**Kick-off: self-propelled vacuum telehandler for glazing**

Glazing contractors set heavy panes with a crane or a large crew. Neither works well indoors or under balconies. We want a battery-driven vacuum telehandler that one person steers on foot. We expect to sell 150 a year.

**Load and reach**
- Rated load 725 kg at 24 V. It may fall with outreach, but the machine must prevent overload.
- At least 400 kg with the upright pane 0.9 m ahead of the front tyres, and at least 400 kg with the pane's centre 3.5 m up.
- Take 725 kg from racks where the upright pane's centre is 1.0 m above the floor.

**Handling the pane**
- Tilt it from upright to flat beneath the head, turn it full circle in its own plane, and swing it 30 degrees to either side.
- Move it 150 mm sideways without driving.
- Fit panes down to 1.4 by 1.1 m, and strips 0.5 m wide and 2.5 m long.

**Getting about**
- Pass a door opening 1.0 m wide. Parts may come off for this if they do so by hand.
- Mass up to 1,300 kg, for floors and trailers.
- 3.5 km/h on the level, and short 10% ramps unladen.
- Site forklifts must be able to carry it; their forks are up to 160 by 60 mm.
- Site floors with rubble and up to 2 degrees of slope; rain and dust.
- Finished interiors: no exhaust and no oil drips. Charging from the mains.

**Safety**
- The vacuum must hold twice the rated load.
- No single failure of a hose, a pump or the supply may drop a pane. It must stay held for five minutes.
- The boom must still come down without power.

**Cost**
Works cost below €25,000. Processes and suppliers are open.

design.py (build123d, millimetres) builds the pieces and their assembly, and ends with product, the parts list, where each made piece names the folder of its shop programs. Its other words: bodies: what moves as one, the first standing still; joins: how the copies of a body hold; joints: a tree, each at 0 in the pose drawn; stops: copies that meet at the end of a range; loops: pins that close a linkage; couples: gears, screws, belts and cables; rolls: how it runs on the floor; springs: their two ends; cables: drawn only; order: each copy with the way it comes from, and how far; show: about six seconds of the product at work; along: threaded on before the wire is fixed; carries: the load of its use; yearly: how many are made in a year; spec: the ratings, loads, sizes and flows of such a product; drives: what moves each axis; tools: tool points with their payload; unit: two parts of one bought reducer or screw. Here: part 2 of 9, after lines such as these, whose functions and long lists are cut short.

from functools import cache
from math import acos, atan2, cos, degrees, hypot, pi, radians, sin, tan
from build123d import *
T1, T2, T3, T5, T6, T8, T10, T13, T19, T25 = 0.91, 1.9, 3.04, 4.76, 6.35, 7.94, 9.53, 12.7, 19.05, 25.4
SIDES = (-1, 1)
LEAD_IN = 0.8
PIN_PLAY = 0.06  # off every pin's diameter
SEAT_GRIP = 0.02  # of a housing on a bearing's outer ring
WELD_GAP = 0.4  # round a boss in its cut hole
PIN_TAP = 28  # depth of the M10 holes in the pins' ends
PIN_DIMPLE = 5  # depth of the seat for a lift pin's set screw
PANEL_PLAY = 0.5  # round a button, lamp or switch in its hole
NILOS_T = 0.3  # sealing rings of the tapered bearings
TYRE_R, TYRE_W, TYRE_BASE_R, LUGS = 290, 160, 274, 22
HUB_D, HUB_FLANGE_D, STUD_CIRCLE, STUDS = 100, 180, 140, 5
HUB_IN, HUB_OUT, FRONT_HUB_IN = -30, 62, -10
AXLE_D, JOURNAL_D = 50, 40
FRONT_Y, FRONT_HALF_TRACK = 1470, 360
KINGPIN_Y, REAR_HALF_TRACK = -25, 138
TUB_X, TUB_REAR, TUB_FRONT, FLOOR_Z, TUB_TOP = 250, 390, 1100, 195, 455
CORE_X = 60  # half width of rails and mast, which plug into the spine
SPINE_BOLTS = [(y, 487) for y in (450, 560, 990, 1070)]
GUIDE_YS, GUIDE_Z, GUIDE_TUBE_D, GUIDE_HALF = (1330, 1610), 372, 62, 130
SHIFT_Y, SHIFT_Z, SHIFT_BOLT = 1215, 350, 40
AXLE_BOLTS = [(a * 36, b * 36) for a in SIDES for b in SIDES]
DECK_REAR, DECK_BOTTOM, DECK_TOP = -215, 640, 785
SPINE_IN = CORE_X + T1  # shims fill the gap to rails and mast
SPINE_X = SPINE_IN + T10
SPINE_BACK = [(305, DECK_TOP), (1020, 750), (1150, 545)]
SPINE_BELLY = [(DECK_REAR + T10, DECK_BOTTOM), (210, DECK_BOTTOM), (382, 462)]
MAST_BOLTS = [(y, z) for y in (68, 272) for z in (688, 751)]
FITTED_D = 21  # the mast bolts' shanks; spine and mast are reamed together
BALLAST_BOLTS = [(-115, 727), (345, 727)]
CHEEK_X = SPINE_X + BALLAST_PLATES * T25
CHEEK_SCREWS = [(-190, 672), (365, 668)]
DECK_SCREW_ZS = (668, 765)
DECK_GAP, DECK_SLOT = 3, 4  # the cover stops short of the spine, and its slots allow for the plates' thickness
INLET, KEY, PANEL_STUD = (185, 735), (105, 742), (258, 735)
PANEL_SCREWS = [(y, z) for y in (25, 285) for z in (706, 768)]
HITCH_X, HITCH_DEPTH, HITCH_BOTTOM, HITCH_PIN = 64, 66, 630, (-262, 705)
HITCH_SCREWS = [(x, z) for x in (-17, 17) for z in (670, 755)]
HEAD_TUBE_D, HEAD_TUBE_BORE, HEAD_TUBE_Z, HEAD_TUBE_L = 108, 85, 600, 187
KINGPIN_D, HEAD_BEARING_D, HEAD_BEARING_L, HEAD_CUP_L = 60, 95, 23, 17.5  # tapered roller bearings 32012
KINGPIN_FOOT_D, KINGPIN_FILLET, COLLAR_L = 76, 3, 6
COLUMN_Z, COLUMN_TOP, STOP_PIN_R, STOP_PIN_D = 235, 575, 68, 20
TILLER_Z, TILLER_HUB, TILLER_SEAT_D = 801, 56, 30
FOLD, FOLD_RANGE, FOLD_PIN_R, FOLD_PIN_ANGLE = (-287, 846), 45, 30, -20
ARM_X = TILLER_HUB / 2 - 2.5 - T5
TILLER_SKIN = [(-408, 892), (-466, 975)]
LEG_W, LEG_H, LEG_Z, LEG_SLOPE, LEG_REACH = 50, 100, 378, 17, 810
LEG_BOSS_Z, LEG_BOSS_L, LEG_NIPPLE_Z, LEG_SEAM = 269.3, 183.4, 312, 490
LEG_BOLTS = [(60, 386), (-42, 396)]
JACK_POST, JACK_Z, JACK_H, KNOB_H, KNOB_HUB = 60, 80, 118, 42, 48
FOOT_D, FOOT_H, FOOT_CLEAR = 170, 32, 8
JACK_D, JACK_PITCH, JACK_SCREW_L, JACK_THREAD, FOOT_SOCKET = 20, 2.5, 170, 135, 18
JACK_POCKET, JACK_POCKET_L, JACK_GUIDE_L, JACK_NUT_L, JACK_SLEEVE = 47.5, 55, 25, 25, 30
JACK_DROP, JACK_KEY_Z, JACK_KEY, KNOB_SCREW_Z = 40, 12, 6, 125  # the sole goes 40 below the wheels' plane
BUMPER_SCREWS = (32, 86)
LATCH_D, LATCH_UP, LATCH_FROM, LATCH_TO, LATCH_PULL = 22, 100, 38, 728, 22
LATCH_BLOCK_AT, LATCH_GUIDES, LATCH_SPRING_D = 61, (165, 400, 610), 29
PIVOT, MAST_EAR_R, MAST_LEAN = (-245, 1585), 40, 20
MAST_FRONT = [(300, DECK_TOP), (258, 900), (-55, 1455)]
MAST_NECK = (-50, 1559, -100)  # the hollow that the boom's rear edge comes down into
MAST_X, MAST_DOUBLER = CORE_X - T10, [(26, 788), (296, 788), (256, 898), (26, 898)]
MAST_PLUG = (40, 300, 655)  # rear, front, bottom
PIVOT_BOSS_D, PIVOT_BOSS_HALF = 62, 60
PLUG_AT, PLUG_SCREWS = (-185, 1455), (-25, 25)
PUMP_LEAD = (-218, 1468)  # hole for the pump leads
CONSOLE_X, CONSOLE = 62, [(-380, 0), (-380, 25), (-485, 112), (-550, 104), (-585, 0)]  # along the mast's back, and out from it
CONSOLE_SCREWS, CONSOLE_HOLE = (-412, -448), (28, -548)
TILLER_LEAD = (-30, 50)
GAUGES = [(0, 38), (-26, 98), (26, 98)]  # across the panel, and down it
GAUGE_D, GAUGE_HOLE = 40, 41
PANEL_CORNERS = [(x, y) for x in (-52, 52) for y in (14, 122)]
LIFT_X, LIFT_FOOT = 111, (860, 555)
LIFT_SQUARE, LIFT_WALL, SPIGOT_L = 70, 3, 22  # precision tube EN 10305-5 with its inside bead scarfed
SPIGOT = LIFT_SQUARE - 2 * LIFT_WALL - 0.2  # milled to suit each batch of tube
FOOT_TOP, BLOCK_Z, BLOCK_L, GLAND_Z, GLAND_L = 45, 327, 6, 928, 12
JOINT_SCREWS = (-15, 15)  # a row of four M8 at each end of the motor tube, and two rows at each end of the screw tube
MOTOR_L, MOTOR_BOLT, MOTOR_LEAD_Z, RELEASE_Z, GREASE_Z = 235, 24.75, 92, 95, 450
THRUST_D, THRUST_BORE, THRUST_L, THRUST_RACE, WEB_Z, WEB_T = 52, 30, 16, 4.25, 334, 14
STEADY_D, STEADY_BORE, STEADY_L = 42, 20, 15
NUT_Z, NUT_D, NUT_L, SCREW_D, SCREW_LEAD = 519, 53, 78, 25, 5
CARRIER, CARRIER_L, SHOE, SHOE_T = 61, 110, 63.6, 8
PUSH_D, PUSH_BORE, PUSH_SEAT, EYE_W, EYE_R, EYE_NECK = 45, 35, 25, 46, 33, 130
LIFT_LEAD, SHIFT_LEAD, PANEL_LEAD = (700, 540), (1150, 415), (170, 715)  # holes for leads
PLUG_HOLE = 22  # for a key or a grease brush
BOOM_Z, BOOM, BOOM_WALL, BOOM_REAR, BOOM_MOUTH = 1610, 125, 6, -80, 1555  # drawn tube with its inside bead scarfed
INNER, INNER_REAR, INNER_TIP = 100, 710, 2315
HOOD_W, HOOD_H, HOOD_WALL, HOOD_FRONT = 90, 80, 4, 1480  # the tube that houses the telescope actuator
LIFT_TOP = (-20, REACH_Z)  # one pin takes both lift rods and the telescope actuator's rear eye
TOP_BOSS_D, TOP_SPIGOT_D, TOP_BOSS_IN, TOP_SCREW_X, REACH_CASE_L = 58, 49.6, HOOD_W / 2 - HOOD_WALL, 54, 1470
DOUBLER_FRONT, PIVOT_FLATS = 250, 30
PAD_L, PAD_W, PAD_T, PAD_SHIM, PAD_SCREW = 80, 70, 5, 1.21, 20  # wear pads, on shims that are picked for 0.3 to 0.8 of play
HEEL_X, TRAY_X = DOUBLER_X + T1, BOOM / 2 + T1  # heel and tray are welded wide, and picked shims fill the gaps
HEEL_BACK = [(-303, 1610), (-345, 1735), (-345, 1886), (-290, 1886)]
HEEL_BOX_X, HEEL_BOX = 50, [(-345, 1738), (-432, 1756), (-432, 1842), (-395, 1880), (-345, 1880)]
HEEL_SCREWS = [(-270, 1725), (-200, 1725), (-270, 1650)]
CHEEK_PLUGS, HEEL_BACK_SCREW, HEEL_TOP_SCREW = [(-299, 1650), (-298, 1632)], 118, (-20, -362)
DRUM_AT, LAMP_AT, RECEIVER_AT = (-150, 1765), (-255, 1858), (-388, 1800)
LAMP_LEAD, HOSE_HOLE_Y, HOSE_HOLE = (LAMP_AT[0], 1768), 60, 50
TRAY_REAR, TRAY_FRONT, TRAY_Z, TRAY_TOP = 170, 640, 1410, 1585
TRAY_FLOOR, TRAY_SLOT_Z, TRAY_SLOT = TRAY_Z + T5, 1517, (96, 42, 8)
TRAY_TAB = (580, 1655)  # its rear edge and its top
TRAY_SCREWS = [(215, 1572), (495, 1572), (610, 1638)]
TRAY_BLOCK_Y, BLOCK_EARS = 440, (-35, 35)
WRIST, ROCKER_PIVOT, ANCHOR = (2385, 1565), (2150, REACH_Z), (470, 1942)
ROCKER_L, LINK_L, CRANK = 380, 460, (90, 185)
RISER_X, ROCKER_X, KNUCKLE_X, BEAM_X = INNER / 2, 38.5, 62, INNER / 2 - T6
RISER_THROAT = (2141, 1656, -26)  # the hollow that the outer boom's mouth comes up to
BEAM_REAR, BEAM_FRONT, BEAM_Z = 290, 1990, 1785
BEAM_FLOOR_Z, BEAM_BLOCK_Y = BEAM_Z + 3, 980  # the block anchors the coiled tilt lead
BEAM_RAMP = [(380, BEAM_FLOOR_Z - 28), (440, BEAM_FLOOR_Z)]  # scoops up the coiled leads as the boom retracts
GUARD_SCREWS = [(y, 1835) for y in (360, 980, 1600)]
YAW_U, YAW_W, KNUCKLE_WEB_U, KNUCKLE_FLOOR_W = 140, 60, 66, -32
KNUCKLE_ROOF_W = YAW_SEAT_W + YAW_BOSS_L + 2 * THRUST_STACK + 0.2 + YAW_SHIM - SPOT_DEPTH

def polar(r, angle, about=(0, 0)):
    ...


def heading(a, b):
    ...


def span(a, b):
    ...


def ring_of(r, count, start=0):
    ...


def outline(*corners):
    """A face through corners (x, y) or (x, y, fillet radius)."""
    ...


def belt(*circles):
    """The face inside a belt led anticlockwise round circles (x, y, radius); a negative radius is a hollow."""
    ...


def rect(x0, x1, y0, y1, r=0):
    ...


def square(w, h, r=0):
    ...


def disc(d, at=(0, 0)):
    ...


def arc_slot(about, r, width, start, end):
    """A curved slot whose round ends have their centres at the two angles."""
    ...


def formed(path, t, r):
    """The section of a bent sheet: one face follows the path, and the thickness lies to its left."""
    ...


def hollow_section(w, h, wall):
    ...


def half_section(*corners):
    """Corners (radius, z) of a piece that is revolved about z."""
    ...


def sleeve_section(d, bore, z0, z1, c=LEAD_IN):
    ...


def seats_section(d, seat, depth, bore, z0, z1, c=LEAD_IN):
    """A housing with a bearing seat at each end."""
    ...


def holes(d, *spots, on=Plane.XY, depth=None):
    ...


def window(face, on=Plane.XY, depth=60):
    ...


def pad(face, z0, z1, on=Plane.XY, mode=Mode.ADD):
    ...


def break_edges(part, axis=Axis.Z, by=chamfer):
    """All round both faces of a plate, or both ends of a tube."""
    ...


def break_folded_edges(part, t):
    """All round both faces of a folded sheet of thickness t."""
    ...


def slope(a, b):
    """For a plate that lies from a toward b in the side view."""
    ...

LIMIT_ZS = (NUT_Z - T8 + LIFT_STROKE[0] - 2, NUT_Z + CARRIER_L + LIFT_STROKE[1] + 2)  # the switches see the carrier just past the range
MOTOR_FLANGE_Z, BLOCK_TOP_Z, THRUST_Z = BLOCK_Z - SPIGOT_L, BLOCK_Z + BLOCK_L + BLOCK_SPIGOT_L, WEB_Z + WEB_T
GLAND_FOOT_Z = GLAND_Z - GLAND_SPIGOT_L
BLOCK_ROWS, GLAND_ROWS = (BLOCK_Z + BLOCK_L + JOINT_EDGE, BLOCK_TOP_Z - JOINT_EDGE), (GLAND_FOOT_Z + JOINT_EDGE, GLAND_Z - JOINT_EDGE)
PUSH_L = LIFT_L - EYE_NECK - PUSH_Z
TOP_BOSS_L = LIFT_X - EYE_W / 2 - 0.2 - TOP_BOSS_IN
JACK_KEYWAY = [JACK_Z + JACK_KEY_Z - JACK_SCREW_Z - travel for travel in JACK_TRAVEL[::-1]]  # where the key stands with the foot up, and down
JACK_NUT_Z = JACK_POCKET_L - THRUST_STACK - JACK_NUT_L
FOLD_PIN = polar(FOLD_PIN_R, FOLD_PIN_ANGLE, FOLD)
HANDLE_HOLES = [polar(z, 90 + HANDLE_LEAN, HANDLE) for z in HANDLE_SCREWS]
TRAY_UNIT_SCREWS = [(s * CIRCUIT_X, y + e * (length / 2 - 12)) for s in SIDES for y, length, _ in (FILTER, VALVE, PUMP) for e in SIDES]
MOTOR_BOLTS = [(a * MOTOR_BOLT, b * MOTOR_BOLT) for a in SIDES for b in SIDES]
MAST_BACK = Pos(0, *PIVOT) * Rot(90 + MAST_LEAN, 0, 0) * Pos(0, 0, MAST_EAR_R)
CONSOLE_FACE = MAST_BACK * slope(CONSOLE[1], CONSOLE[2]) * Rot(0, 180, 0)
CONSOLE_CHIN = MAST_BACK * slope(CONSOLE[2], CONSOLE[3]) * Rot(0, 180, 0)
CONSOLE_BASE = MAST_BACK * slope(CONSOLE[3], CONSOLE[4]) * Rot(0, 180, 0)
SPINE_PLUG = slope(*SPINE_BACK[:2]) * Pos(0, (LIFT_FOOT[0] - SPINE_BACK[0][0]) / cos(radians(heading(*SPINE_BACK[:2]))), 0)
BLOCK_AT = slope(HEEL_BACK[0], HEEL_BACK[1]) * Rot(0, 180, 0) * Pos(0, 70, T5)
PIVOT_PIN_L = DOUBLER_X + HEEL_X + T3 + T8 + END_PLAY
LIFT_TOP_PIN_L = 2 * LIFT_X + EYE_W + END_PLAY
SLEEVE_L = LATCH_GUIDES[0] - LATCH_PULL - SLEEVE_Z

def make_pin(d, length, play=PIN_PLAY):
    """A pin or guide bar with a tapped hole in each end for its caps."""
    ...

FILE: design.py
@cache
def make_pin_cap(d):
    with BuildPart() as part:
        extrude(disc(d), T5)
        holes(11, (0, 0))
    return part.part


@cache
def make_carriage_plate():
    """Ties the guide bars to the transaxle's flange. The shift rod bends its tongue flatwise: 190 MPa at the actuator's 7.5 kN."""
    edge = [(1180, 312, 15), (1310, 312, 20), (1410, 222, 20), (1530, 222, 20), (1650, 335, 20), (1650, 410, 20), (1270, 410, 20), (1180, 385, 15)]
    with BuildPart() as part:
        extrude(outline(*edge), T19)
        break_edges(part)
        holes(40, (GUIDE_YS[0], GUIDE_Z))
        holes(41, (GUIDE_YS[1], GUIDE_Z + 0.5))  # lets the second bar find its bushes
        holes(56, (FRONT_Y, TYRE_R))
        holes(13.5, (SHIFT_Y, SHIFT_Z), *[(FRONT_Y + y, TYRE_R + z) for y, z in AXLE_BOLTS])
    return part.part


@cache
def make_hub_flange():
    with BuildPart() as part:
        extrude(disc(HUB_FLANGE_D), T10)
        holes(HUB_D + WELD_GAP, (0, 0))
        holes(12, *ring_of(STUD_CIRCLE / 2, STUDS))
    return part.part


@cache
def make_front_hub():
    with BuildPart() as part:
        revolve(sleeve_section(HUB_D, JOURNAL_D, FRONT_HUB_IN, HUB_OUT, 1))
        pad(rect(0, JOURNAL_D / 2 + 3.3, -6, 6), FRONT_HUB_IN, HUB_OUT, mode=Mode.SUBTRACT)  # DIN 6885 keyway
    return part.part


@cache
def make_rear_hub():
    with BuildPart() as part:
        revolve(seats_section(HUB_D, 80 - SEAT_GRIP, 18, 70, HUB_IN, HUB_OUT))  # seats of two 6208 bearings
    return part.part


@cache
def make_hub_spacer():
    with BuildPart() as part:
        revolve(sleeve_section(50, 40.4, HUB_IN + 18, HUB_OUT - 18, 0.5))
    return part.part


# ---- Spine and deck


@cache
def make_spine_side():
    edge = [(DECK_REAR, DECK_BOTTOM), SPINE_BELLY[1], (389, TUB_TOP), (1110, TUB_TOP), SPINE_BACK[2], (*SPINE_BACK[1], 12), SPINE_BACK[0], (DECK_REAR, DECK_TOP)]
    with BuildPart() as part:
        extrude(outline(*edge), T10)
        break_edges(part)
        holes(17.5, *SPINE_BOLTS, *BALLAST_BOLTS)
        holes(FITTED_D, *MAST_BOLTS)
        holes(GUIDE_TUBE_D + WELD_GAP, LIFT_FOOT)
        holes(34, PANEL_LEAD)
        holes(30, LIFT_LEAD)
    return part.part


@cache
def make_spine_back():
    with BuildPart() as part:
        pad(formed(SPINE_BACK[::-1], T5, 8), -SPINE_IN, SPINE_IN, Plane.YZ)
        holes(PLUG_HOLE, (0, 0), on=Plane(SPINE_PLUG), depth=10)  # over the load pin's set screw
    return part.part


@cache
def make_spine_belly():
    with BuildPart() as part:
        pad(formed(SPINE_BELLY, T6, 10), -SPINE_IN, SPINE_IN, Plane.YZ)
        holes(HEAD_TUBE_D + WELD_GAP, (0, KINGPIN_Y, DECK_BOTTOM))
    return part.part


@cache
def make_spine_top():
    with BuildPart() as part:
        extrude(rect(-SPINE_IN, SPINE_IN, DECK_REAR + T10, MAST_PLUG[0] - 2), T10)
        holes(HEAD_TUBE_D + WELD_GAP, (0, KINGPIN_Y))
    return part.part


@cache
def make_spine_tail():
    with BuildPart() as part:
        extrude(rect(-SPINE_IN, SPINE_IN, DECK_BOTTOM, DECK_TOP), T10)
        holes(10, *HITCH_SCREWS)
    return part.part


@cache
def make_head_tube():
    with BuildPart() as part:
        revolve(seats_section(HEAD_TUBE_D, HEAD_BEARING_D - SEAT_GRIP, HEAD_BEARING_L + NILOS_T, HEAD_TUBE_BORE, 0, HEAD_TUBE_L))
    return part.part


@cache
def make_steering_stop():
    """Its two rear edges meet the stop pin at full lock."""
    edge, r = STOP_PIN_D / 2, (HEAD_TUBE_D + WELD_GAP) / 2
    with BuildPart() as part:
        extrude(outline((-82, edge, 2), (82, edge, 2), (82, 38, 10), (38, 76, 15), (-38, 76, 15), (-82, 38, 10)), T10)
        holes(2 * r, (0, 0))
    return part.part


@cache
def make_lift_boss():
    half = LIFT_X - LIFT_SQUARE / 2 - 2.2
    with BuildPart() as part:
        revolve(sleeve_section(GUIDE_TUBE_D, 40, -half, half))
        holes(10, (0, 0), on=Plane.YZ.offset(-GUIDE_TUBE_D / 2), depth=16)  # set screw
    return part.part


@cache
def make_ballast_tie():
    with BuildPart() as part:
        Cylinder(18, 2 * SPINE_IN)
        holes(16, (0, 0, -SPINE_IN), (0, 0, SPINE_IN), depth=42)
    return part.part


def ballast_outline():
    rear = DECK_REAR + 2 + T2
    return outline((rear, 645, 6), (195, 645, 10), (262, 572, 10), (505, 572, 8), (388, 781, 6), (rear, 781, 6))


@cache
def make_ballast_plate():
    with BuildPart() as part:
        extrude(ballast_outline(), T25)
        holes(18, *BALLAST_BOLTS)
        window(rect(88, 215, 698, 760, 15))
    return part.part


@cache
def make_ballast_frame():
    """The innermost and outermost plates leave room for the mast bolts and the service panel."""
    with BuildPart() as part:
        extrude(ballast_outline(), T25)
        window(rect(48, 292, 668, 770, 15))
        holes(18, *BALLAST_BOLTS)
        holes(6, *CHEEK_SCREWS)
        holes(6, *[(z, T25 / 2) for z in DECK_SCREW_ZS], on=Plane.YZ.offset(DECK_REAR + 2 + T2), depth=18)
    return part.part


@cache
def make_deck_cheek(panel):
    edge = [(DECK_REAR, DECK_BOTTOM, 3), (184, DECK_BOTTOM, 15), (344, 462, 8), (520, 462, 8), (528, 558, 25), (398, DECK_TOP + 1, 8), (DECK_REAR, DECK_TOP + 1, 3)]
    with BuildPart() as part:
        extrude(outline(*edge), T5)
        break_edges(part)
        holes(17.5, *BALLAST_BOLTS)
        holes(6.6, *CHEEK_SCREWS)
        if panel:
            window(rect(70, 270, 708, 764, 6))
            holes(4, *PANEL_SCREWS)
    return part.part


@cache
def make_deck_cover():
    half, screw = (CHEEK_X - SPINE_X - DECK_GAP) / 2, (CHEEK_X - SPINE_X - T25) / 2
    with BuildPart() as part:
        pad(formed([(520, 565), (395, DECK_TOP), (DECK_REAR + 2, DECK_TOP), (DECK_REAR + 2, DECK_BOTTOM)], T2, 2), -half, half, Plane.YZ)
        break_folded_edges(part, T2)
        for s in SIDES:
            for z in DECK_SCREW_ZS:
                window(belt(*[(s * screw + e * DECK_SLOT, z, 3.3) for e in SIDES]), Plane.XZ.offset(-DECK_REAR), 10)
    return part.part


@cache
def make_remote_peg():
    """The radio remote hangs on it between jobs."""
    with BuildPart() as part:
        revolve(half_section((0, 0), (12, 0), (12, 55), (10, 58), (10, 101), (8, 104), (0, 104)))
    return part.part


@cache
def make_service_panel():
    with BuildPart() as part:
        extrude(rect(12, 298, 697, 777, 5), T2)
        break_edges(part)
        holes(4.5, *PANEL_SCREWS)
        window(Pos(*INLET) * square(48, 36, 1))
        holes(22 + PANEL_PLAY, KEY)
        holes(5.3, PANEL_STUD)  # earth stud
    return part.part


@cache
def make_hitch():
    path = [(HITCH_X, DECK_REAR - HITCH_DEPTH), (HITCH_X, DECK_REAR), (-HITCH_X, DECK_REAR), (-HITCH_X, DECK_REAR - HITCH_DEPTH)]
    with BuildPart() as part:
        pad(formed(path, T6, 8), HITCH_BOTTOM, DECK_TOP - T6)
        holes(11, *HITCH_SCREWS, on=Plane.XZ.offset(-DECK_REAR))
        holes(16 + WELD_GAP, HITCH_PIN, on=Plane.YZ)
    return part.part


@cache
def make_hitch_cap():
    with BuildPart() as part:
        extrude(outline((-HITCH_X, DECK_REAR - HITCH_DEPTH, 3), (HITCH_X, DECK_REAR - HITCH_DEPTH, 3), (HITCH_X, DECK_REAR, 14), (-HITCH_X, DECK_REAR, 14)), T6)
    return part.part


@cache
def make_hitch_bar():
    """Stainless, welded in with 309L wire; it is masked while the hitch is coated, and stays bright."""
    with BuildPart() as part:
        Cylinder(8, 2 * HITCH_X)
    return part.part


# ---- Steering and tiller


@cache
def make_kingpin():
    """Bearing seats, M60 x 2 for the locknut, and a keyed seat for the tiller. A 100 mm kerb puts 105 MPa on its shoulder, 200 in the fillet."""
    shoulder, nut, top = HEAD_TUBE_Z - COLLAR_L - COLUMN_TOP, TILLER_Z - COLUMN_TOP, TILLER_Z + TILLER_HUB - 0.5 - COLUMN_TOP
    foot, seat, r = KINGPIN_FOOT_D / 2, KINGPIN_D / 2, (TILLER_SEAT_D - 0.04) / 2
    shank = [(seat, shoulder, KINGPIN_FILLET), (seat, nut - 1), (seat - 1, nut), (r, nut), (r, top - 1), (r - 1, top), (0, top)]
    with BuildPart() as part:
        revolve(half_section((0, 0), (foot - 1, 0), (foot, 1), (foot, shoulder), *shank))
        holes(10, (0, 0, top), depth=PIN_TAP)
        pad(belt((0, nut + 10, 4), (0, nut + 38, 4)), r - 4, r + 1, Plane.YZ, Mode.SUBTRACT)
    return part.part


@cache
def make_kingpin_collar():
    """Spans the kingpin's fillet, and gives the lower bearing a square shoulder."""
    i, o, c = KINGPIN_D / 2 + 0.1, KINGPIN_FOOT_D / 2, KINGPIN_FILLET
    with BuildPart() as part:
        revolve(half_section((i, c), (i + c, 0), (o - 0.5, 0), (o, 0.5), (o, COLLAR_L - 0.5), (o - 0.5, COLLAR_L), (i + 0.5, COLLAR_L), (i, COLLAR_L - 0.5)))
    return part.part


@cache
def make_steering_column():
    with BuildPart() as part:
        pad(hollow_section(80, 100, 6), COLUMN_Z, COLUMN_TOP)
        holes(AXLE_D, (0, TYRE_R), on=Plane.YZ)
    return part.part


@cache
def make_column_cap():
    with BuildPart() as part:
        extrude(outline((-48, 56, 8), (-48, -56, 8), (-18, -90, 8), (18, -90, 8), (48, -56, 8), (48, 56, 8)), T10)
        holes(KINGPIN_FOOT_D + WELD_GAP, (0, 0))
        holes(STOP_PIN_D + WELD_GAP, (0, -STOP_PIN_R))
    return part.part


@cache
def make_stop_pin():
    with BuildPart() as part:
        extrude(disc(STOP_PIN_D), 40)
    return part.part


@cache
def make_rear_axle():
    shoulder, end = REAR_HALF_TRACK + HUB_IN, REAR_HALF_TRACK + HUB_OUT - 0.5
    half = [((AXLE_D - 0.2) / 2, shoulder), (JOURNAL_D / 2, shoulder), (JOURNAL_D / 2, end - 1), (JOURNAL_D / 2 - 1, end), (0, end)]
    with BuildPart() as part:
        revolve(half_section(*[(r, -z) for r, z in half[::-1]], *half))
        holes(10, (0, 0, -end), (0, 0, end), depth=PIN_TAP)
    return part.part


@cache
def make_tiller_hub():
    with BuildPart() as part:
        extrude(square(TILLER_HUB, TILLER_HUB), TILLER_HUB)
        holes(TILLER_SEAT_D, (0, 0))
        pad(rect(0, TILLER_SEAT_D / 2 + 3.3, -4, 4), 0, TILLER_HUB, mode=Mode.SUBTRACT)  # DIN 6885 keyway
    return part.part


@cache
def make_tiller_root():
    front = KINGPIN_Y + TILLER_HUB / 2
    with BuildPart() as part:
        extrude(belt((front - 4, TILLER_Z + 5, 4), (front - 4, 882, 4), (-130, 1050, -200), (*FOLD, 50)), T6)
        break_edges(part)
        holes(13, FOLD)
        holes(10, (-95, 828))
        window(arc_slot(FOLD, FOLD_PIN_R, 8.4, FOLD_PIN_ANGLE + 0.38, FOLD_PIN_ANGLE + FOLD_RANGE - 0.38))
    return part.part


@cache
def make_tiller_web():
    with BuildPart() as part:
        extrude(rect(-TILLER_HUB / 2, TILLER_HUB / 2, -225, KINGPIN_Y - TILLER_HUB / 2 - 8), T5)
    return part.part


@cache
def make_tiller_arm():
    with BuildPart() as part:
        extrude(belt((*FOLD, 42), (-290, 1010, -100), (-454, 1052, 4), (-498, 1030, 4), (-300, 985, 150)), T5)
        break_edges(part)
        holes(12.2, FOLD)
        holes(7.97, FOLD_PIN)
        holes(9, *HANDLE_HOLES)
    return part.part


@cache
def make_tiller_skin():
    with BuildPart() as part:
        extrude(rect(-ARM_X, ARM_X, 0, span(*TILLER_SKIN)), T5)
        holes(5, (0, 14), (0, 86))
        holes(14, (0, 50))
    return part.part


@cache
def make_fold_spacer():
    with BuildPart() as part:
        Cylinder(10, 2 * ARM_X)
        Hole(7)
    return part.part


# ---- Stabilizers


@cache
def make_boss(d, bore, length):
    with BuildPart() as part:
        revolve(sleeve_section(d, bore, -length / 2, length / 2))
    return part.part


@cache
def make_leg_tube():
    """Cut plumb at the hinge, and square at the seam."""
    r, z = LEG_BOLTS[0]
    with BuildPart() as part:
        pad(hollow_section(LEG_W, LEG_H, 4), -20, LEG_SEAM, Plane.YZ)
        split(bisect_by=Plane.YZ.rotated((0, -LEG_SLOPE, 0)).offset(LEG_W / 2), keep=Keep.TOP)
        holes(13.5, polar(hypot(r, z - LEG_Z), heading((0, LEG_Z), (r, z)) + LEG_SLOPE), on=Plane.XZ)
    return part.part


@cache
def make_leg_end():
    """Butt-welded to the leg tube, and cut plumb for the jack."""
    with BuildPart() as part:
        pad(hollow_section(LEG_W, LEG_H, 4), LEG_SEAM, LEG_REACH + 60, Plane.YZ)
        split(bisect_by=Plane.YZ.rotated((0, -LEG_SLOPE, 0)).offset(LEG_REACH - JACK_POST / 2), keep=Keep.BOTTOM)
    return part.part


@cache
def make_leg_boss():
    with BuildPart() as part:
        revolve(sleeve_section(LEG_W, 36, 0, LEG_BOSS_L))
        holes(6, (0, LEG_NIPPLE_Z - LEG_BOSS_Z), on=Plane.YZ.offset(-LEG_W / 2), depth=12)
    return part.part


@cache
def make_leg_cheek():
    with BuildPart() as part:
        extrude(outline((-62, 372, 22), (10, 338, 40), (92, 330, 20), (92, 400, 25), (45, 450, 35), (-62, 438, 30)), T6)
        holes(13.5, *LEG_BOLTS)
    return part.part


@cache
def make_cheek_spacer():
    with BuildPart() as part:
        Cylinder(10, LEG_W)
        Hole(7)
    return part.part


@cache
def make_jack_post():
    with BuildPart() as part:
        extrude(square(JACK_POST, JACK_POST, 4), JACK_H)
        holes(JACK_SLEEVE + 0.5, (0, 0))
        holes(JACK_POCKET, (0, 0), depth=JACK_POCKET_L)  # for the nut and its guide
        holes(6, *[(0, z) for z in BUMPER_SCREWS], on=Plane.XZ.offset(JACK_POST / 2), depth=JACK_POST / 2)
        holes(8.5, (0, JACK_KEY_Z), on=Plane.XZ.offset(-JACK_POST / 2), depth=12)  # key screw
    return part.part


@cache
def make_jack_guide():
    """Closes the post's pocket and steadies the screw; the key screw holds it."""
    with BuildPart() as part:
        revolve(sleeve_section(JACK_POCKET - 0.1, JACK_D + 0.5, 0, JACK_GUIDE_L))
        holes(8, (0, JACK_KEY_Z), on=Plane.XZ.offset(-JACK_POCKET / 2), depth=JACK_POCKET / 2)
    return part.part


@cache
def make_jack_nut():
    """Its head bears on the thrust bearing, and its sleeve carries the knob."""
    r, top = (JACK_SLEEVE - PIN_PLAY) / 2, JACK_H + KNOB_H - 2 - JACK_NUT_Z
    with BuildPart() as part:
        revolve(half_section((0, 0), (22, 0), (23, 1), (23, JACK_NUT_L), (r, JACK_NUT_L), (r, top - 1), (r - 1, top), (0, top)))
        holes(JACK_D, (0, 0))
        revolve(half_section((0, JACK_NUT_L - 6.6), (11, JACK_NUT_L), (11, top), (0, top)), mode=Mode.SUBTRACT)
        holes(6.5, (0, KNOB_SCREW_Z - JACK_NUT_Z), on=Plane.XZ.offset(-r), depth=2)  # seat of the knob's set screw
    return part.part


@cache
def make_jack_screw():
    """M20 above a plain end for the foot. The upper end of its keyway is the stop with the foot down."""
    r, (low, high) = JACK_D / 2, JACK_KEYWAY
    with BuildPart() as part:
        revolve(half_section((0, 0), (r - 1, 0), (r, 1), (r, JACK_SCREW_L - 2), (r - 2, JACK_SCREW_L), (0, JACK_SCREW_L)))
        holes(10, (0, 0), (0, 0, JACK_SCREW_L), depth=PIN_TAP)
        pad(belt((0, low - 2, JACK_KEY / 2 + 0.1), (0, high - 0.1, JACK_KEY / 2 + 0.1)), -r - 1, 4 - r, Plane.XZ, Mode.SUBTRACT)
    return part.part


@cache
def make_bumper():
    with BuildPart() as part:
        extrude(Pos(0, JACK_H / 2) * square(46, 88, 8), 5)
        holes(6.6, *[(0, z) for z in BUMPER_SCREWS])
    return part.part


@cache
def make_foot():
    r = FOOT_D / 2
    with BuildPart() as part:
        revolve(half_section((5.5, 0), (r - 2, 0), (r, 2), (r, 22, 5), (r - 14, FOOT_H - 3), (30, FOOT_H - 3), (27, FOOT_H), (5.5, FOOT_H)))
        holes(JACK_D + 0.2, (0, 0, FOOT_H), depth=FOOT_SOCKET)
        holes(20, (0, 0), depth=7)  # for the screw's head
    return part.part


@cache
def make_latch_guide():
    foot = LATCH_UP - LEG_H / 2
    with BuildPart() as part:
        extrude(belt((foot, -17, 0), (foot, 17, 0), (0, 0, 20)), T10)
        holes(LATCH_D + 0.5, (0, 0))
    return part.part


@cache
def make_latch_block():
    """Holds the rod right at the lug's rim. The drive's 2.4 kN at the foot is 25 kN here: 290 MPa in the rod, and 160 at the block's foot."""
    foot, half = LATCH_UP - LEG_H / 2, LEG_W / 2
    with BuildPart() as part:
        extrude(outline((foot, -half), (foot, half), (-half, half, 8), (-half, -half, 8)), T19)
        holes(LATCH_D + 0.5, (0, 0))
    return part.part


@cache
def make_latch_rod():
    r = LATCH_D / 2
    with BuildPart() as part:
        revolve(half_section((0, LATCH_FROM), (r - 2, LATCH_FROM), (r, LATCH_FROM + 2), (r, LATCH_TO - 2), (r - 2, LATCH_TO), (0, LATCH_TO)))
    return part.part


@cache
def make_latch_sleeve():
    """A collar whose skirt covers the spring and limits the pull."""
    i, skirt = LATCH_D / 2 + 0.1, LATCH_SPRING_D / 2 + 1
    with BuildPart() as part:
        revolve(half_section((i, 0), (19, 0), (20, 1), (20, SLEEVE_L - 1), (19, SLEEVE_L), (skirt, SLEEVE_L), (skirt, 18), (i, 18)))
        holes(6, (0, 9), on=Plane.YZ.offset(-20), depth=12)
    return part.part


@cache
def make_spring(d, wire, length):
    with BuildPart() as part:
        revolve(half_section((d / 2 - wire, 0), (d / 2, 0), (d / 2, length), (d / 2 - wire, length)))
    return part.part


# ---- Mast and console


@cache
def make_mast_side():
    rear, front, bottom = MAST_PLUG
    knee = polar(700, MAST_LEAN - 90, polar(MAST_EAR_R, 180 + MAST_LEAN, PIVOT))
    edge = [(rear, bottom, 0), (front, bottom, 0), (*MAST_FRONT[0], 0), (*MAST_FRONT[1], 0), (*MAST_FRONT[2], 0), MAST_NECK, (*PIVOT, MAST_EAR_R), (*knee, 0), (24, 885, 0), (24, DECK_TOP + 2, 0), (rear, DECK_TOP + 2, 0)]
    with BuildPart() as part:
        extrude(belt(*edge), T10)
        break_edges(part)
        holes(PIVOT_BOSS_D + WELD_GAP, PIVOT)
        holes(FITTED_D, *MAST_BOLTS)
        holes(30, PLUG_AT)  # harness
        holes(24, PUMP_LEAD)
        holes(34, PANEL_LEAD)  # panel leads
        holes(6, *[(PLUG_AT[0] + 26, PLUG_AT[1] + z) for z in PLUG_SCREWS])
    return part.part


@cache
def make_mast_doubler():
    with BuildPart() as part:
        extrude(outline(*[(*at, 3) for at in MAST_DOUBLER]), T3)
    return part.part


@cache
def make_mast_shim():
    rear, front, bottom = MAST_PLUG
    with BuildPart() as part:
        extrude(rect(rear, front, bottom, DECK_TOP, 5), T1)
        holes(22, *MAST_BOLTS)
        holes(34, PANEL_LEAD)
    return part.part


@cache
def make_mast_front():
    path = [(y - 3, z) for y, z in MAST_FRONT]
    with BuildPart() as part:
        pad(formed([path[0], path[1], polar(span(*path[1:]) - 12, heading(*path[1:]), path[1])], T6, 16), -MAST_X, MAST_X, Plane.YZ)
    return part.part


@cache
def make_mast_rear():
    with BuildPart() as part:
        extrude(rect(-MAST_X, MAST_X, -590, -5), T6)
        break_edges(part)
        holes(6, *[(0, y) for y in CONSOLE_SCREWS])
        holes(30, CONSOLE_HOLE)  # console leads
    return part.part


@cache
def make_mast_band():
    with BuildPart() as part:
        extrude(square(2 * CORE_X + 14, 22, 2), T8)
    return part.part


@cache
def make_console_back():
    x = CONSOLE_X - T2
    with BuildPart() as part:
        extrude(rect(-x, x, CONSOLE[4][0] + 3.2, CONSOLE[0][0] - T2), T3)
        holes(6.6, *[(0, y) for y in CONSOLE_SCREWS])
        holes(38, CONSOLE_HOLE)
    return part.part


@cache
def make_console_side(button):
    with BuildPart() as part:
        extrude(outline(CONSOLE[0], *[(*at, 4) for at in CONSOLE[1:4]], CONSOLE[4]), T2)
        if button:
            holes(22 + PANEL_PLAY, (-525, 48))  # stop button
    return part.part


@cache
def make_console_wrap():
    x = CONSOLE_X - T2
    face, chin, base = (Plane(MAST_BACK.inverse() * at) for at in (CONSOLE_FACE, CONSOLE_CHIN, CONSOLE_BASE))
    with BuildPart() as part:
        pad(formed([*CONSOLE[:4], polar(1, heading(CONSOLE[4], CONSOLE[3]), CONSOLE[4])], T2, 2), -x, x, Plane.YZ)
        window(rect(-49, 49, 14, 122, 12), face, 4)
        holes(5.4, *PANEL_CORNERS, on=face, depth=4)  # for clinch nuts
        holes(22 + PANEL_PLAY, (-30, 32), on=chin, depth=4)
        holes(12, TILLER_LEAD, on=base, depth=4)  # tiller lead
    return part.part


@cache
def make_console_panel():
    with BuildPart() as part:
        extrude(rect(-59, 59, 6, 130, 5), T2)
        holes(4.5, *PANEL_CORNERS)
        holes(GAUGE_HOLE, *GAUGES)
    return part.part


# ---- Lift actuators


@cache
def make_lift_foot():
    h = LIFT_SQUARE / 2
    with BuildPart() as part:
        pad(outline((-h, FOOT_TOP), (-h, -36, 30), (h, -36, 30), (h, FOOT_TOP)), -h, h, Plane.YZ)
        pad(square(SPIGOT, SPIGOT, 4), FOOT_TOP, FOOT_TOP + SPIGOT_L)
        holes(46, (0, 0), on=Plane.YZ)
        for s in SIDES:
            holes(8, *[(x, FOOT_TOP + SPIGOT_L / 2) for x in JOINT_SCREWS], on=Plane.XZ.offset(s * SPIGOT / 2), depth=13)
    return part.part


@cache
def make_motor_tube():
    with BuildPart() as part:
        pad(hollow_section(LIFT_SQUARE, LIFT_SQUARE, LIFT_WALL), FOOT_TOP, BLOCK_Z)
        holes(8.4, *[(x, z) for x in JOINT_SCREWS for z in (FOOT_TOP + SPIGOT_L / 2, BLOCK_Z - SPIGOT_L / 2)], on=Plane.XZ)
        holes(32, (0, MOTOR_LEAD_Z), on=Plane.XZ.offset(LIFT_SQUARE / 2), depth=5)  # motor lead
        holes(PLUG_HOLE, (0, RELEASE_Z), on=Plane.XZ.offset(-LIFT_SQUARE / 2), depth=5)  # for the key that releases the brake
    return part.part


@cache
def make_thrust_block():
    """The screw's two bearings lie on either side of its web; the gear motor hangs under it."""
    low, high = MOTOR_FLANGE_Z, BLOCK_TOP_Z
    with BuildPart() as part:
        pad(square(LIFT_SQUARE, LIFT_SQUARE, 6), BLOCK_Z, BLOCK_Z + BLOCK_L)
        pad(square(SPIGOT, SPIGOT, 4), low, high)
        holes(36, (0, 0, low))
        holes(STEADY_D - SEAT_GRIP, (0, 0, low), depth=WEB_Z - low)
        holes(THRUST_D - SEAT_GRIP, (0, 0, high), depth=high - THRUST_Z)
        holes(THRUST_D + 1.5, (0, 0, high), depth=high - THRUST_Z - THRUST_RACE)  # clears what turns
        holes(5.5, *[(x, y, low) for x, y in MOTOR_BOLTS])
        for s in SIDES:
            holes(8, *[(x, z) for x in JOINT_SCREWS for z in (low + SPIGOT_L / 2, BLOCK_ROWS[0])], on=Plane.XZ.offset(s * SPIGOT / 2), depth=13)
            holes(8, *[(x, BLOCK_ROWS[1]) for x in JOINT_SCREWS], on=Plane.XZ.offset(s * SPIGOT / 2), depth=18)
    return part.part


@cache
def make_screw_tube():
    """Eye friction and bow put 170 N m on each of its joints: 0.65 kN on a screw, which holds 1.8 by friction."""
    low = BLOCK_Z + BLOCK_L
    with BuildPart() as part:
        pad(hollow_section(LIFT_SQUARE, LIFT_SQUARE, LIFT_WALL), low, GLAND_Z)
        holes(8.4, *[(x, z) for x in JOINT_SCREWS for z in (*BLOCK_ROWS, *GLAND_ROWS)], on=Plane.XZ)
        holes(12, *[(0, z) for z in LIMIT_ZS], on=Plane.XZ.offset(LIFT_SQUARE / 2), depth=5)
        holes(PLUG_HOLE, (0, GREASE_Z), on=Plane.XZ.offset(-LIFT_SQUARE / 2), depth=5)  # the screw is greased here
    return part.part


@cache
def make_gland():
    low, high = GLAND_FOOT_Z, GLAND_Z + GLAND_L
    with BuildPart() as part:
        pad(square(LIFT_SQUARE, LIFT_SQUARE, 6), GLAND_Z, high)
        pad(square(SPIGOT, SPIGOT, 4), low, GLAND_Z)
        holes(50, (0, 0, low))  # guide bush
        holes(55, (0, 0, high), depth=7)  # wiper
        for s in SIDES:
            holes(8, *[(x, z) for x in JOINT_SCREWS for z in GLAND_ROWS], on=Plane.XZ.offset(s * SPIGOT / 2), depth=18)
    return part.part


@cache
def make_nut_carrier():
    """Joins the roller nut, whose foot lies on z = 0, to the push tube. It runs clear of the square tube, with a shoe at each end."""
    with BuildPart() as part:
        pad(square(CARRIER, CARRIER, 4), SHOE_T, CARRIER_L)
        holes(NUT_D - 0.06, (0, 0), depth=NUT_L)
        holes(PUSH_D - 0.07, (0, 0, CARRIER_L), depth=PUSH_SEAT)
        holes(32, (0, 0))
        holes(5, *[(x, y, z) for x, y in MOTOR_BOLTS for z in (SHOE_T, CARRIER_L)], depth=18)
        holes(7.97, (0, CARRIER_L - PUSH_SEAT / 2), on=Plane.YZ)  # two dowels
    return part.part


@cache
def make_nut_plate():
    """Slips over the screw from the side, and keeps the roller nut in the carrier under a pull."""
    with BuildPart() as part:
        extrude(square(CARRIER, CARRIER, 4), T8)
        window(belt((0, 0, 15), (CARRIER, 0, 15)))
        holes(5.5, *MOTOR_BOLTS)
    return part.part


@cache
def make_carrier_shoe():
    """Slides in the square tube, so that the nut can't turn or cock. It is cut to suit each batch of tube, and relieved over the seam."""
    with BuildPart() as part:
        extrude(square(SHOE, SHOE, 4), SHOE_T)
        for angle in range(0, 360, 90):
            window(Rot(0, 0, angle) * rect(CARRIER / 2 + 0.5, SHOE, -14, 14, 0.5))
        holes(NUT_D + 0.3, (0, 0))
        holes(5.3, *MOTOR_BOLTS)
    return part.part


@cache
def make_push_tube():
    with BuildPart() as part:
        extrude(disc(PUSH_D), PUSH_L)
        holes(PUSH_BORE - 1, (0, 0))
        holes(PUSH_BORE, (0, 0, PUSH_L), depth=PUSH_SEAT + 2)
        holes(8, (0, PUSH_SEAT / 2), on=Plane.YZ)  # dowels
        holes(10, (0, PUSH_L - PUSH_SEAT / 2), on=Plane.YZ)
    return part.part


@cache
def make_rod_eye():
    with BuildPart() as part:
        pad(belt((0, 0, EYE_R), (-25, -EYE_NECK, 0), (25, -EYE_NECK, 0)), -EYE_W / 2, EYE_W / 2, Plane.YZ)
        pad(disc(PUSH_BORE + 0.07), -EYE_NECK - PUSH_SEAT, -EYE_NECK)
        holes(46, (0, 0), on=Plane.YZ)
        holes(9.97, (0, -EYE_NECK - PUSH_SEAT / 2), on=Plane.YZ)  # dowel
    return part.part


# ---- Boom


@cache
def make_outer_boom():
    mouth = [(s * PAD_SCREW, BOOM_MOUTH - PAD_L / 2 - 5) for s in SIDES]
    with BuildPart() as part:
        pad(hollow_section(BOOM, BOOM, BOOM_WALL), BOOM_REAR, BOOM_MOUTH)
        break_edges(part)
        holes(5, *[(BOOM_Z - z, y) for y, z in TRAY_SCREWS], on=Plane.YZ)
        for on in (Plane.XZ, Plane.YZ):
            holes(6, *mouth, on=on)
        holes(HOSE_HOLE, (0, HOSE_HOLE_Y), on=Plane.XZ.offset(-BOOM / 2), depth=10)  # hoses
    return part.part


@cache
def make_actuator_hood():
    with BuildPart() as part:
        pad(hollow_section(HOOD_W, HOOD_H, HOOD_WALL), BOOM_REAR + 5, HOOD_FRONT + 40)
        split(bisect_by=Plane((0, 0, HOOD_FRONT - 15), z_dir=(0, -sin(radians(20)), cos(radians(20)))), keep=Keep.BOTTOM)
        break_edges(part, by=fillet)
        holes(TOP_SPIGOT_D + WELD_GAP, (0, LIFT_TOP[0]), on=Plane.YZ)
    return part.part


@cache
def make_boom_doubler():
    """Reaches back over the mast's head to the pivot, and up to the lift rods' pin."""
    top, low, front, step = BOOM_Z + BOOM / 2, BOOM_Z - BOOM / 2, DOUBLER_FRONT - 4, TRAY_TOP + 5
    nose = [(TRAY_REAR - 14, low + 17, 4), (TRAY_REAR + 8, step - 12, -12), (front, step + 4, 4), (front, top - 17, 4)]
    with BuildPart() as part:
        extrude(belt((*PIVOT, 45), *nose, (*LIFT_TOP, 48), (-280, 1740, 10)), T10)
        break_edges(part)
        holes(40, PIVOT)
        holes(TOP_BOSS_D + WELD_GAP, LIFT_TOP)
        holes(6, *HEEL_SCREWS)
    return part.part


@cache
def make_lift_top_boss():
    """Welded through hood and doubler, it supports the pin up to the rod's eye."""
    r, spigot, c = TOP_BOSS_D / 2, TOP_SPIGOT_D / 2, LEAD_IN
    with BuildPart() as part:
        revolve(half_section((20, c), (20 + c, 0), (spigot - c, 0), (spigot, c), (spigot, HOOD_WALL), (r, HOOD_WALL), (r, TOP_BOSS_L - c), (r - c, TOP_BOSS_L), (20 + c, TOP_BOSS_L), (20, TOP_BOSS_L - c)))
        holes(10, (0, TOP_SCREW_X - TOP_BOSS_IN), on=Plane.XZ.offset(TOP_BOSS_D / 2), depth=16)
    return part.part


@cache
def make_lift_top_pin():
    """A set screw in each boss keeps it from turning."""
    r = (40 - PIN_PLAY) / 2
    with BuildPart() as part:
        add(make_pin(40, LIFT_TOP_PIN_L))
        holes(10.5, *[(0, s * TOP_SCREW_X) for s in SIDES], on=Plane.XZ.offset(r), depth=PIN_DIMPLE)
    return part.part


@cache
def make_pivot_pin():
    end = PIVOT_PIN_L / 2
    with BuildPart() as part:
        add(make_pin(40, PIVOT_PIN_L))
        for s in SIDES:  # flats for the flag
            pad(Pos(s * (PIVOT_FLATS / 2 + 5), 0) * square(10, 40), end - T8 - 1, end, mode=Mode.SUBTRACT)
    return part.part

@cache
def make_pivot_flag():
    """Keeps the pivot pin from turning in the doublers."""
    tail = (span(PIVOT, HEEL_SCREWS[2]), 0)
    with BuildPart() as part:
        extrude(belt((0, 0, 32), (*tail, 12)), T8)
        window(disc(40.4) & square(PIVOT_FLATS + 0.3, 50))
        holes(6.4, tail)
    return part.part


@cache
def make_heel_cheek():
    edge = [(*HEEL_BACK[0], 2), (-296, 1562, 20), (-250, 1530, 25), (-200, 1552, 25), (-165, 1690, 40), (-100, 1730, 30), (-92, 1872, 18), (-215, 1892, 60), (*HEEL_BACK[2], 6), (*HEEL_BACK[1], 6)]
    with BuildPart() as part:
        extrude(outline(*edge), T3)
        holes(56, PIVOT)
        holes(6.6, *HEEL_SCREWS, *[(LAMP_AT[0] + s * 16, LAMP_AT[1]) for s in SIDES])
        holes(6.6, DRUM_AT)
        holes(32, (-128, 1838))
        holes(8, LAMP_LEAD)  # lamp lead
        break_edges(part)
        holes(4, *CHEEK_PLUGS)
    return part.part


@cache
def make_heel_shim():
    with BuildPart() as part:
        extrude(belt(*[(*at, 12) for at in HEEL_SCREWS[::-1]]), T1)
        holes(7, *HEEL_SCREWS)
    return part.part


@cache
def make_heel_back():
    with BuildPart() as part:
        pad(formed(HEEL_BACK[::-1], T5, T5), -HEEL_X, HEEL_X, Plane.YZ)
        window(rect(-36, 36, 1770, 1855, 8), Plane.XZ.offset(-HEEL_BACK[1][0]), 10)
        holes(5, *[(x, 0) for x in BLOCK_EARS], on=Plane(BLOCK_AT), depth=8)
        holes(6, (0, HEEL_BACK_SCREW), on=Plane(slope(*HEEL_BACK[:2])), depth=8)
    return part.part


@cache
def make_heel_box_side():
    with BuildPart() as part:
        extrude(outline(HEEL_BOX[0], *[(*at, 6) for at in HEEL_BOX[1:4]], HEEL_BOX[4]), T5)
        holes(5, *[(RECEIVER_AT[0], RECEIVER_AT[1] + s * 32) for s in SIDES])
        holes(8, RECEIVER_AT)
    return part.part


@cache
def make_heel_box_wrap():
    x = HEEL_BOX_X - T5
    with BuildPart() as part:
        pad(formed([*HEEL_BOX[:0:-1], polar(1, heading(*HEEL_BOX[:2]), HEEL_BOX[0])], T3, T3), -x, x, Plane.YZ)
        holes(5, (*HEEL_TOP_SCREW, HEEL_BOX[4][1]), depth=8)
    return part.part


@cache
def make_hose_drum():
    """The harness loop lies round it."""
    with BuildPart() as part:
        revolve(half_section((3.3, 0), (35, 0), (36, 1), (36, 25, 5), (7, 25), (7, 17), (3.3, 17)))
    return part.part


@cache
def make_tray_floor():
    with BuildPart() as part:
        extrude(rect(-TRAY_X, TRAY_X, TRAY_REAR, TRAY_FRONT), T5)
        holes(5.5, *TRAY_UNIT_SCREWS)
        holes(5, *[(x, TRAY_BLOCK_Y) for x in BLOCK_EARS])
    return part.part


@cache
def make_tray_side():
    with BuildPart() as part:
        extrude(rect(TRAY_REAR, TRAY_FRONT, TRAY_Z, TRAY_TOP, 3), T3)
        extrude(rect(TRAY_TAB[0], TRAY_FRONT, TRAY_TOP - 40, TRAY_TAB[1], 12), T3)
        window(rect(190, 360, 1440, 1540, 6))  # the filter bowls are checked and emptied here
        break_edges(part)
        holes(5.5, *TRAY_SCREWS)
    return part.part


@cache
def make_tray_end():
    with BuildPart() as part:
        extrude(rect(-TRAY_X, TRAY_X, TRAY_FLOOR, BOOM_Z - BOOM / 2 - 3), T3)
        window(Pos(0, TRAY_SLOT_Z) * square(*TRAY_SLOT))  # hoses at the rear, pump air at the front
    return part.part


@cache
def make_tray_shim():
    rear, front, low, (step, top) = TRAY_REAR + 20, TRAY_FRONT - 2, TRAY_SCREWS[0][1] - 11, TRAY_TAB
    with BuildPart() as part:
        extrude(outline((rear, low, 3), (front, low, 3), (front, top - 6, 8), (step + 2, top - 6, 8), (step + 2, TRAY_TOP - 2, 3), (rear, TRAY_TOP - 2, 3)), T1)
        holes(6.6, *TRAY_SCREWS)
    return part.part


@cache
def make_inner_boom():
    with BuildPart() as part:
        pad(hollow_section(INNER, INNER, BOOM_WALL), INNER_REAR, INNER_TIP)
        for on in (Plane.XZ, Plane.YZ):
            holes(6, *[(s * PAD_SCREW, INNER_REAR + PAD_L / 2 + 5) for s in SIDES], on=on)
    return part.part


@cache
def make_rear_pad():
    with BuildPart() as part:
        extrude(square(PAD_L, PAD_W, 5), PAD_T)
        with Locations((0, -PAD_SCREW, PAD_T), (0, PAD_SCREW, PAD_T)):
            CounterSinkHole(3.3, 7.3, counter_sink_angle=90)
    return part.part


@cache
def make_mouth_pad():
    """Lies between the two booms; the tips of two screws keep it from sliding."""
    with BuildPart() as part:
        extrude(square(PAD_L, PAD_W, 5), PAD_T)
        holes(6.3, (0, -PAD_SCREW), (0, PAD_SCREW))
    return part.part


@cache
def make_pad_shim():
    with BuildPart() as part:
        extrude(square(PAD_L, PAD_W, 5), PAD_SHIM)
        holes(6.6, (0, -PAD_SCREW), (0, PAD_SCREW))
    return part.part


@cache
def make_riser():
    """Carries the tilt pin, the rocker and the beam on the inner boom's tip."""
    with BuildPart() as part:
        extrude(belt((*WRIST, 40), (2250, 1700, 20), (1990, 1865, 18), (1840, 1890, 10), (1840, 1692, 10), RISER_THROAT, (2175, 1580, 8)), T10)
        for y in (1900, 1960):
            window(belt((y, 1715, 5), (y, 1770, 5)))
        break_edges(part)
        holes(52 + WELD_GAP, WRIST)
        holes(25, ROCKER_PIVOT)
        holes(10, (2025, 1811), (2012, 1732))
    return part.part


@cache
def make_riser_doubler():
    """Thickens the riser's neck, which the tilt actuator bends."""
    with BuildPart() as part:
        extrude(belt((2030, 1697, 15), RISER_THROAT, (2175, 1590, 8), (2290, 1590, 8), (2232, 1700, 15), (2070, 1800, 15)), T13)
        holes(25, ROCKER_PIVOT)
    return part.part


@cache
def make_beam_side():
    """The beam reaches back over the outer boom to anchor the tilt actuator."""
    top = [(BEAM_FRONT, 1838, 8), (1850, 1950, 40), (1130, 1950, 30), (1060, 1922, 30), (600, 1912, 40), (520, 1976, 30), (425, 1976, 30), (395, 1895, 20), (BEAM_REAR, 1872, 20)]
    with BuildPart() as part:
        extrude(outline((BEAM_REAR, BEAM_Z, 10), (BEAM_FRONT, BEAM_Z), *top), T6)
        window(outline((1180, 1890, 8), (1790, 1890, 8), (1750, 1924, 8), (1200, 1924, 8)))
        for y in (700, 860):
            window(outline((y, 1900, 4), (y + 70, 1900, 4), (y + 110, 1872, 4), (y + 40, 1872, 4)))
        break_edges(part)
        holes(25, ANCHOR)
        holes(6, *GUARD_SCREWS)
    return part.part


@cache
def make_beam_floor():
    with BuildPart() as part:
        pad(formed([*BEAM_RAMP, (BEAM_FRONT - 5, BEAM_FLOOR_Z)], T5, 8), -BEAM_X, BEAM_X, Plane.YZ)
        break_folded_edges(part, T5)
        holes(12, (0, 900), (0, 1500), on=Plane.XY.offset(BEAM_FLOOR_Z))  # drains
        holes(5, *[(0, BEAM_BLOCK_Y + y) for y in BLOCK_EARS], on=Plane.XY.offset(BEAM_FLOOR_Z))
    return part.part


@cache
def make_side_guard():
    """Stands off the beam on spacers, and takes the knocks of a pane that is carried alongside."""
    with BuildPart() as part:
        extrude(outline((320, 1812, 15), (1650, 1812, 15), (1650, 1866, 15), (320, 1866, 22)), T3)
        break_edges(part)
        holes(6.6, *GUARD_SCREWS)
    return part.part


# ---- Wrist


@cache
def make_rocker():
    with BuildPart() as part:
        extrude(belt((0, 0, 31), (ROCKER_L, 0, 25)), T10)
        break_edges(part)
        holes(44 + WELD_GAP, (0, 0))
        holes(23, (ROCKER_L, 0))
        holes(16, (220, 0), (280, 0))
    return part.part


@cache
def make_rocker_bridge():
    with BuildPart() as part:
        extrude(rect(-ROCKER_X, ROCKER_X, 70, 180), T6)
    return part.part


@cache
def make_link():
    with BuildPart() as part:
        extrude(belt((0, 0, 30), (LINK_L / 2, -1520, -1500), (LINK_L, 0, 25), (LINK_L / 2, 1520, -1500)), T10)
        break_edges(part)
        holes(44 + WELD_GAP, (0, 0))
        holes(23, (LINK_L, 0))
    return part.part


@cache
def make_knuckle_cheek():
    front = CRANK[0]
    with BuildPart() as part:
        extrude(belt((0, 0, 40), (front - 4, KNUCKLE_FLOOR_W, 4), (front + 20, KNUCKLE_ROOF_W + 8, -20), (*CRANK, 29)), T10)
        holes(30, (0, 0))
        holes(25, CRANK)
        holes(22, (38, 82))
    return part.part
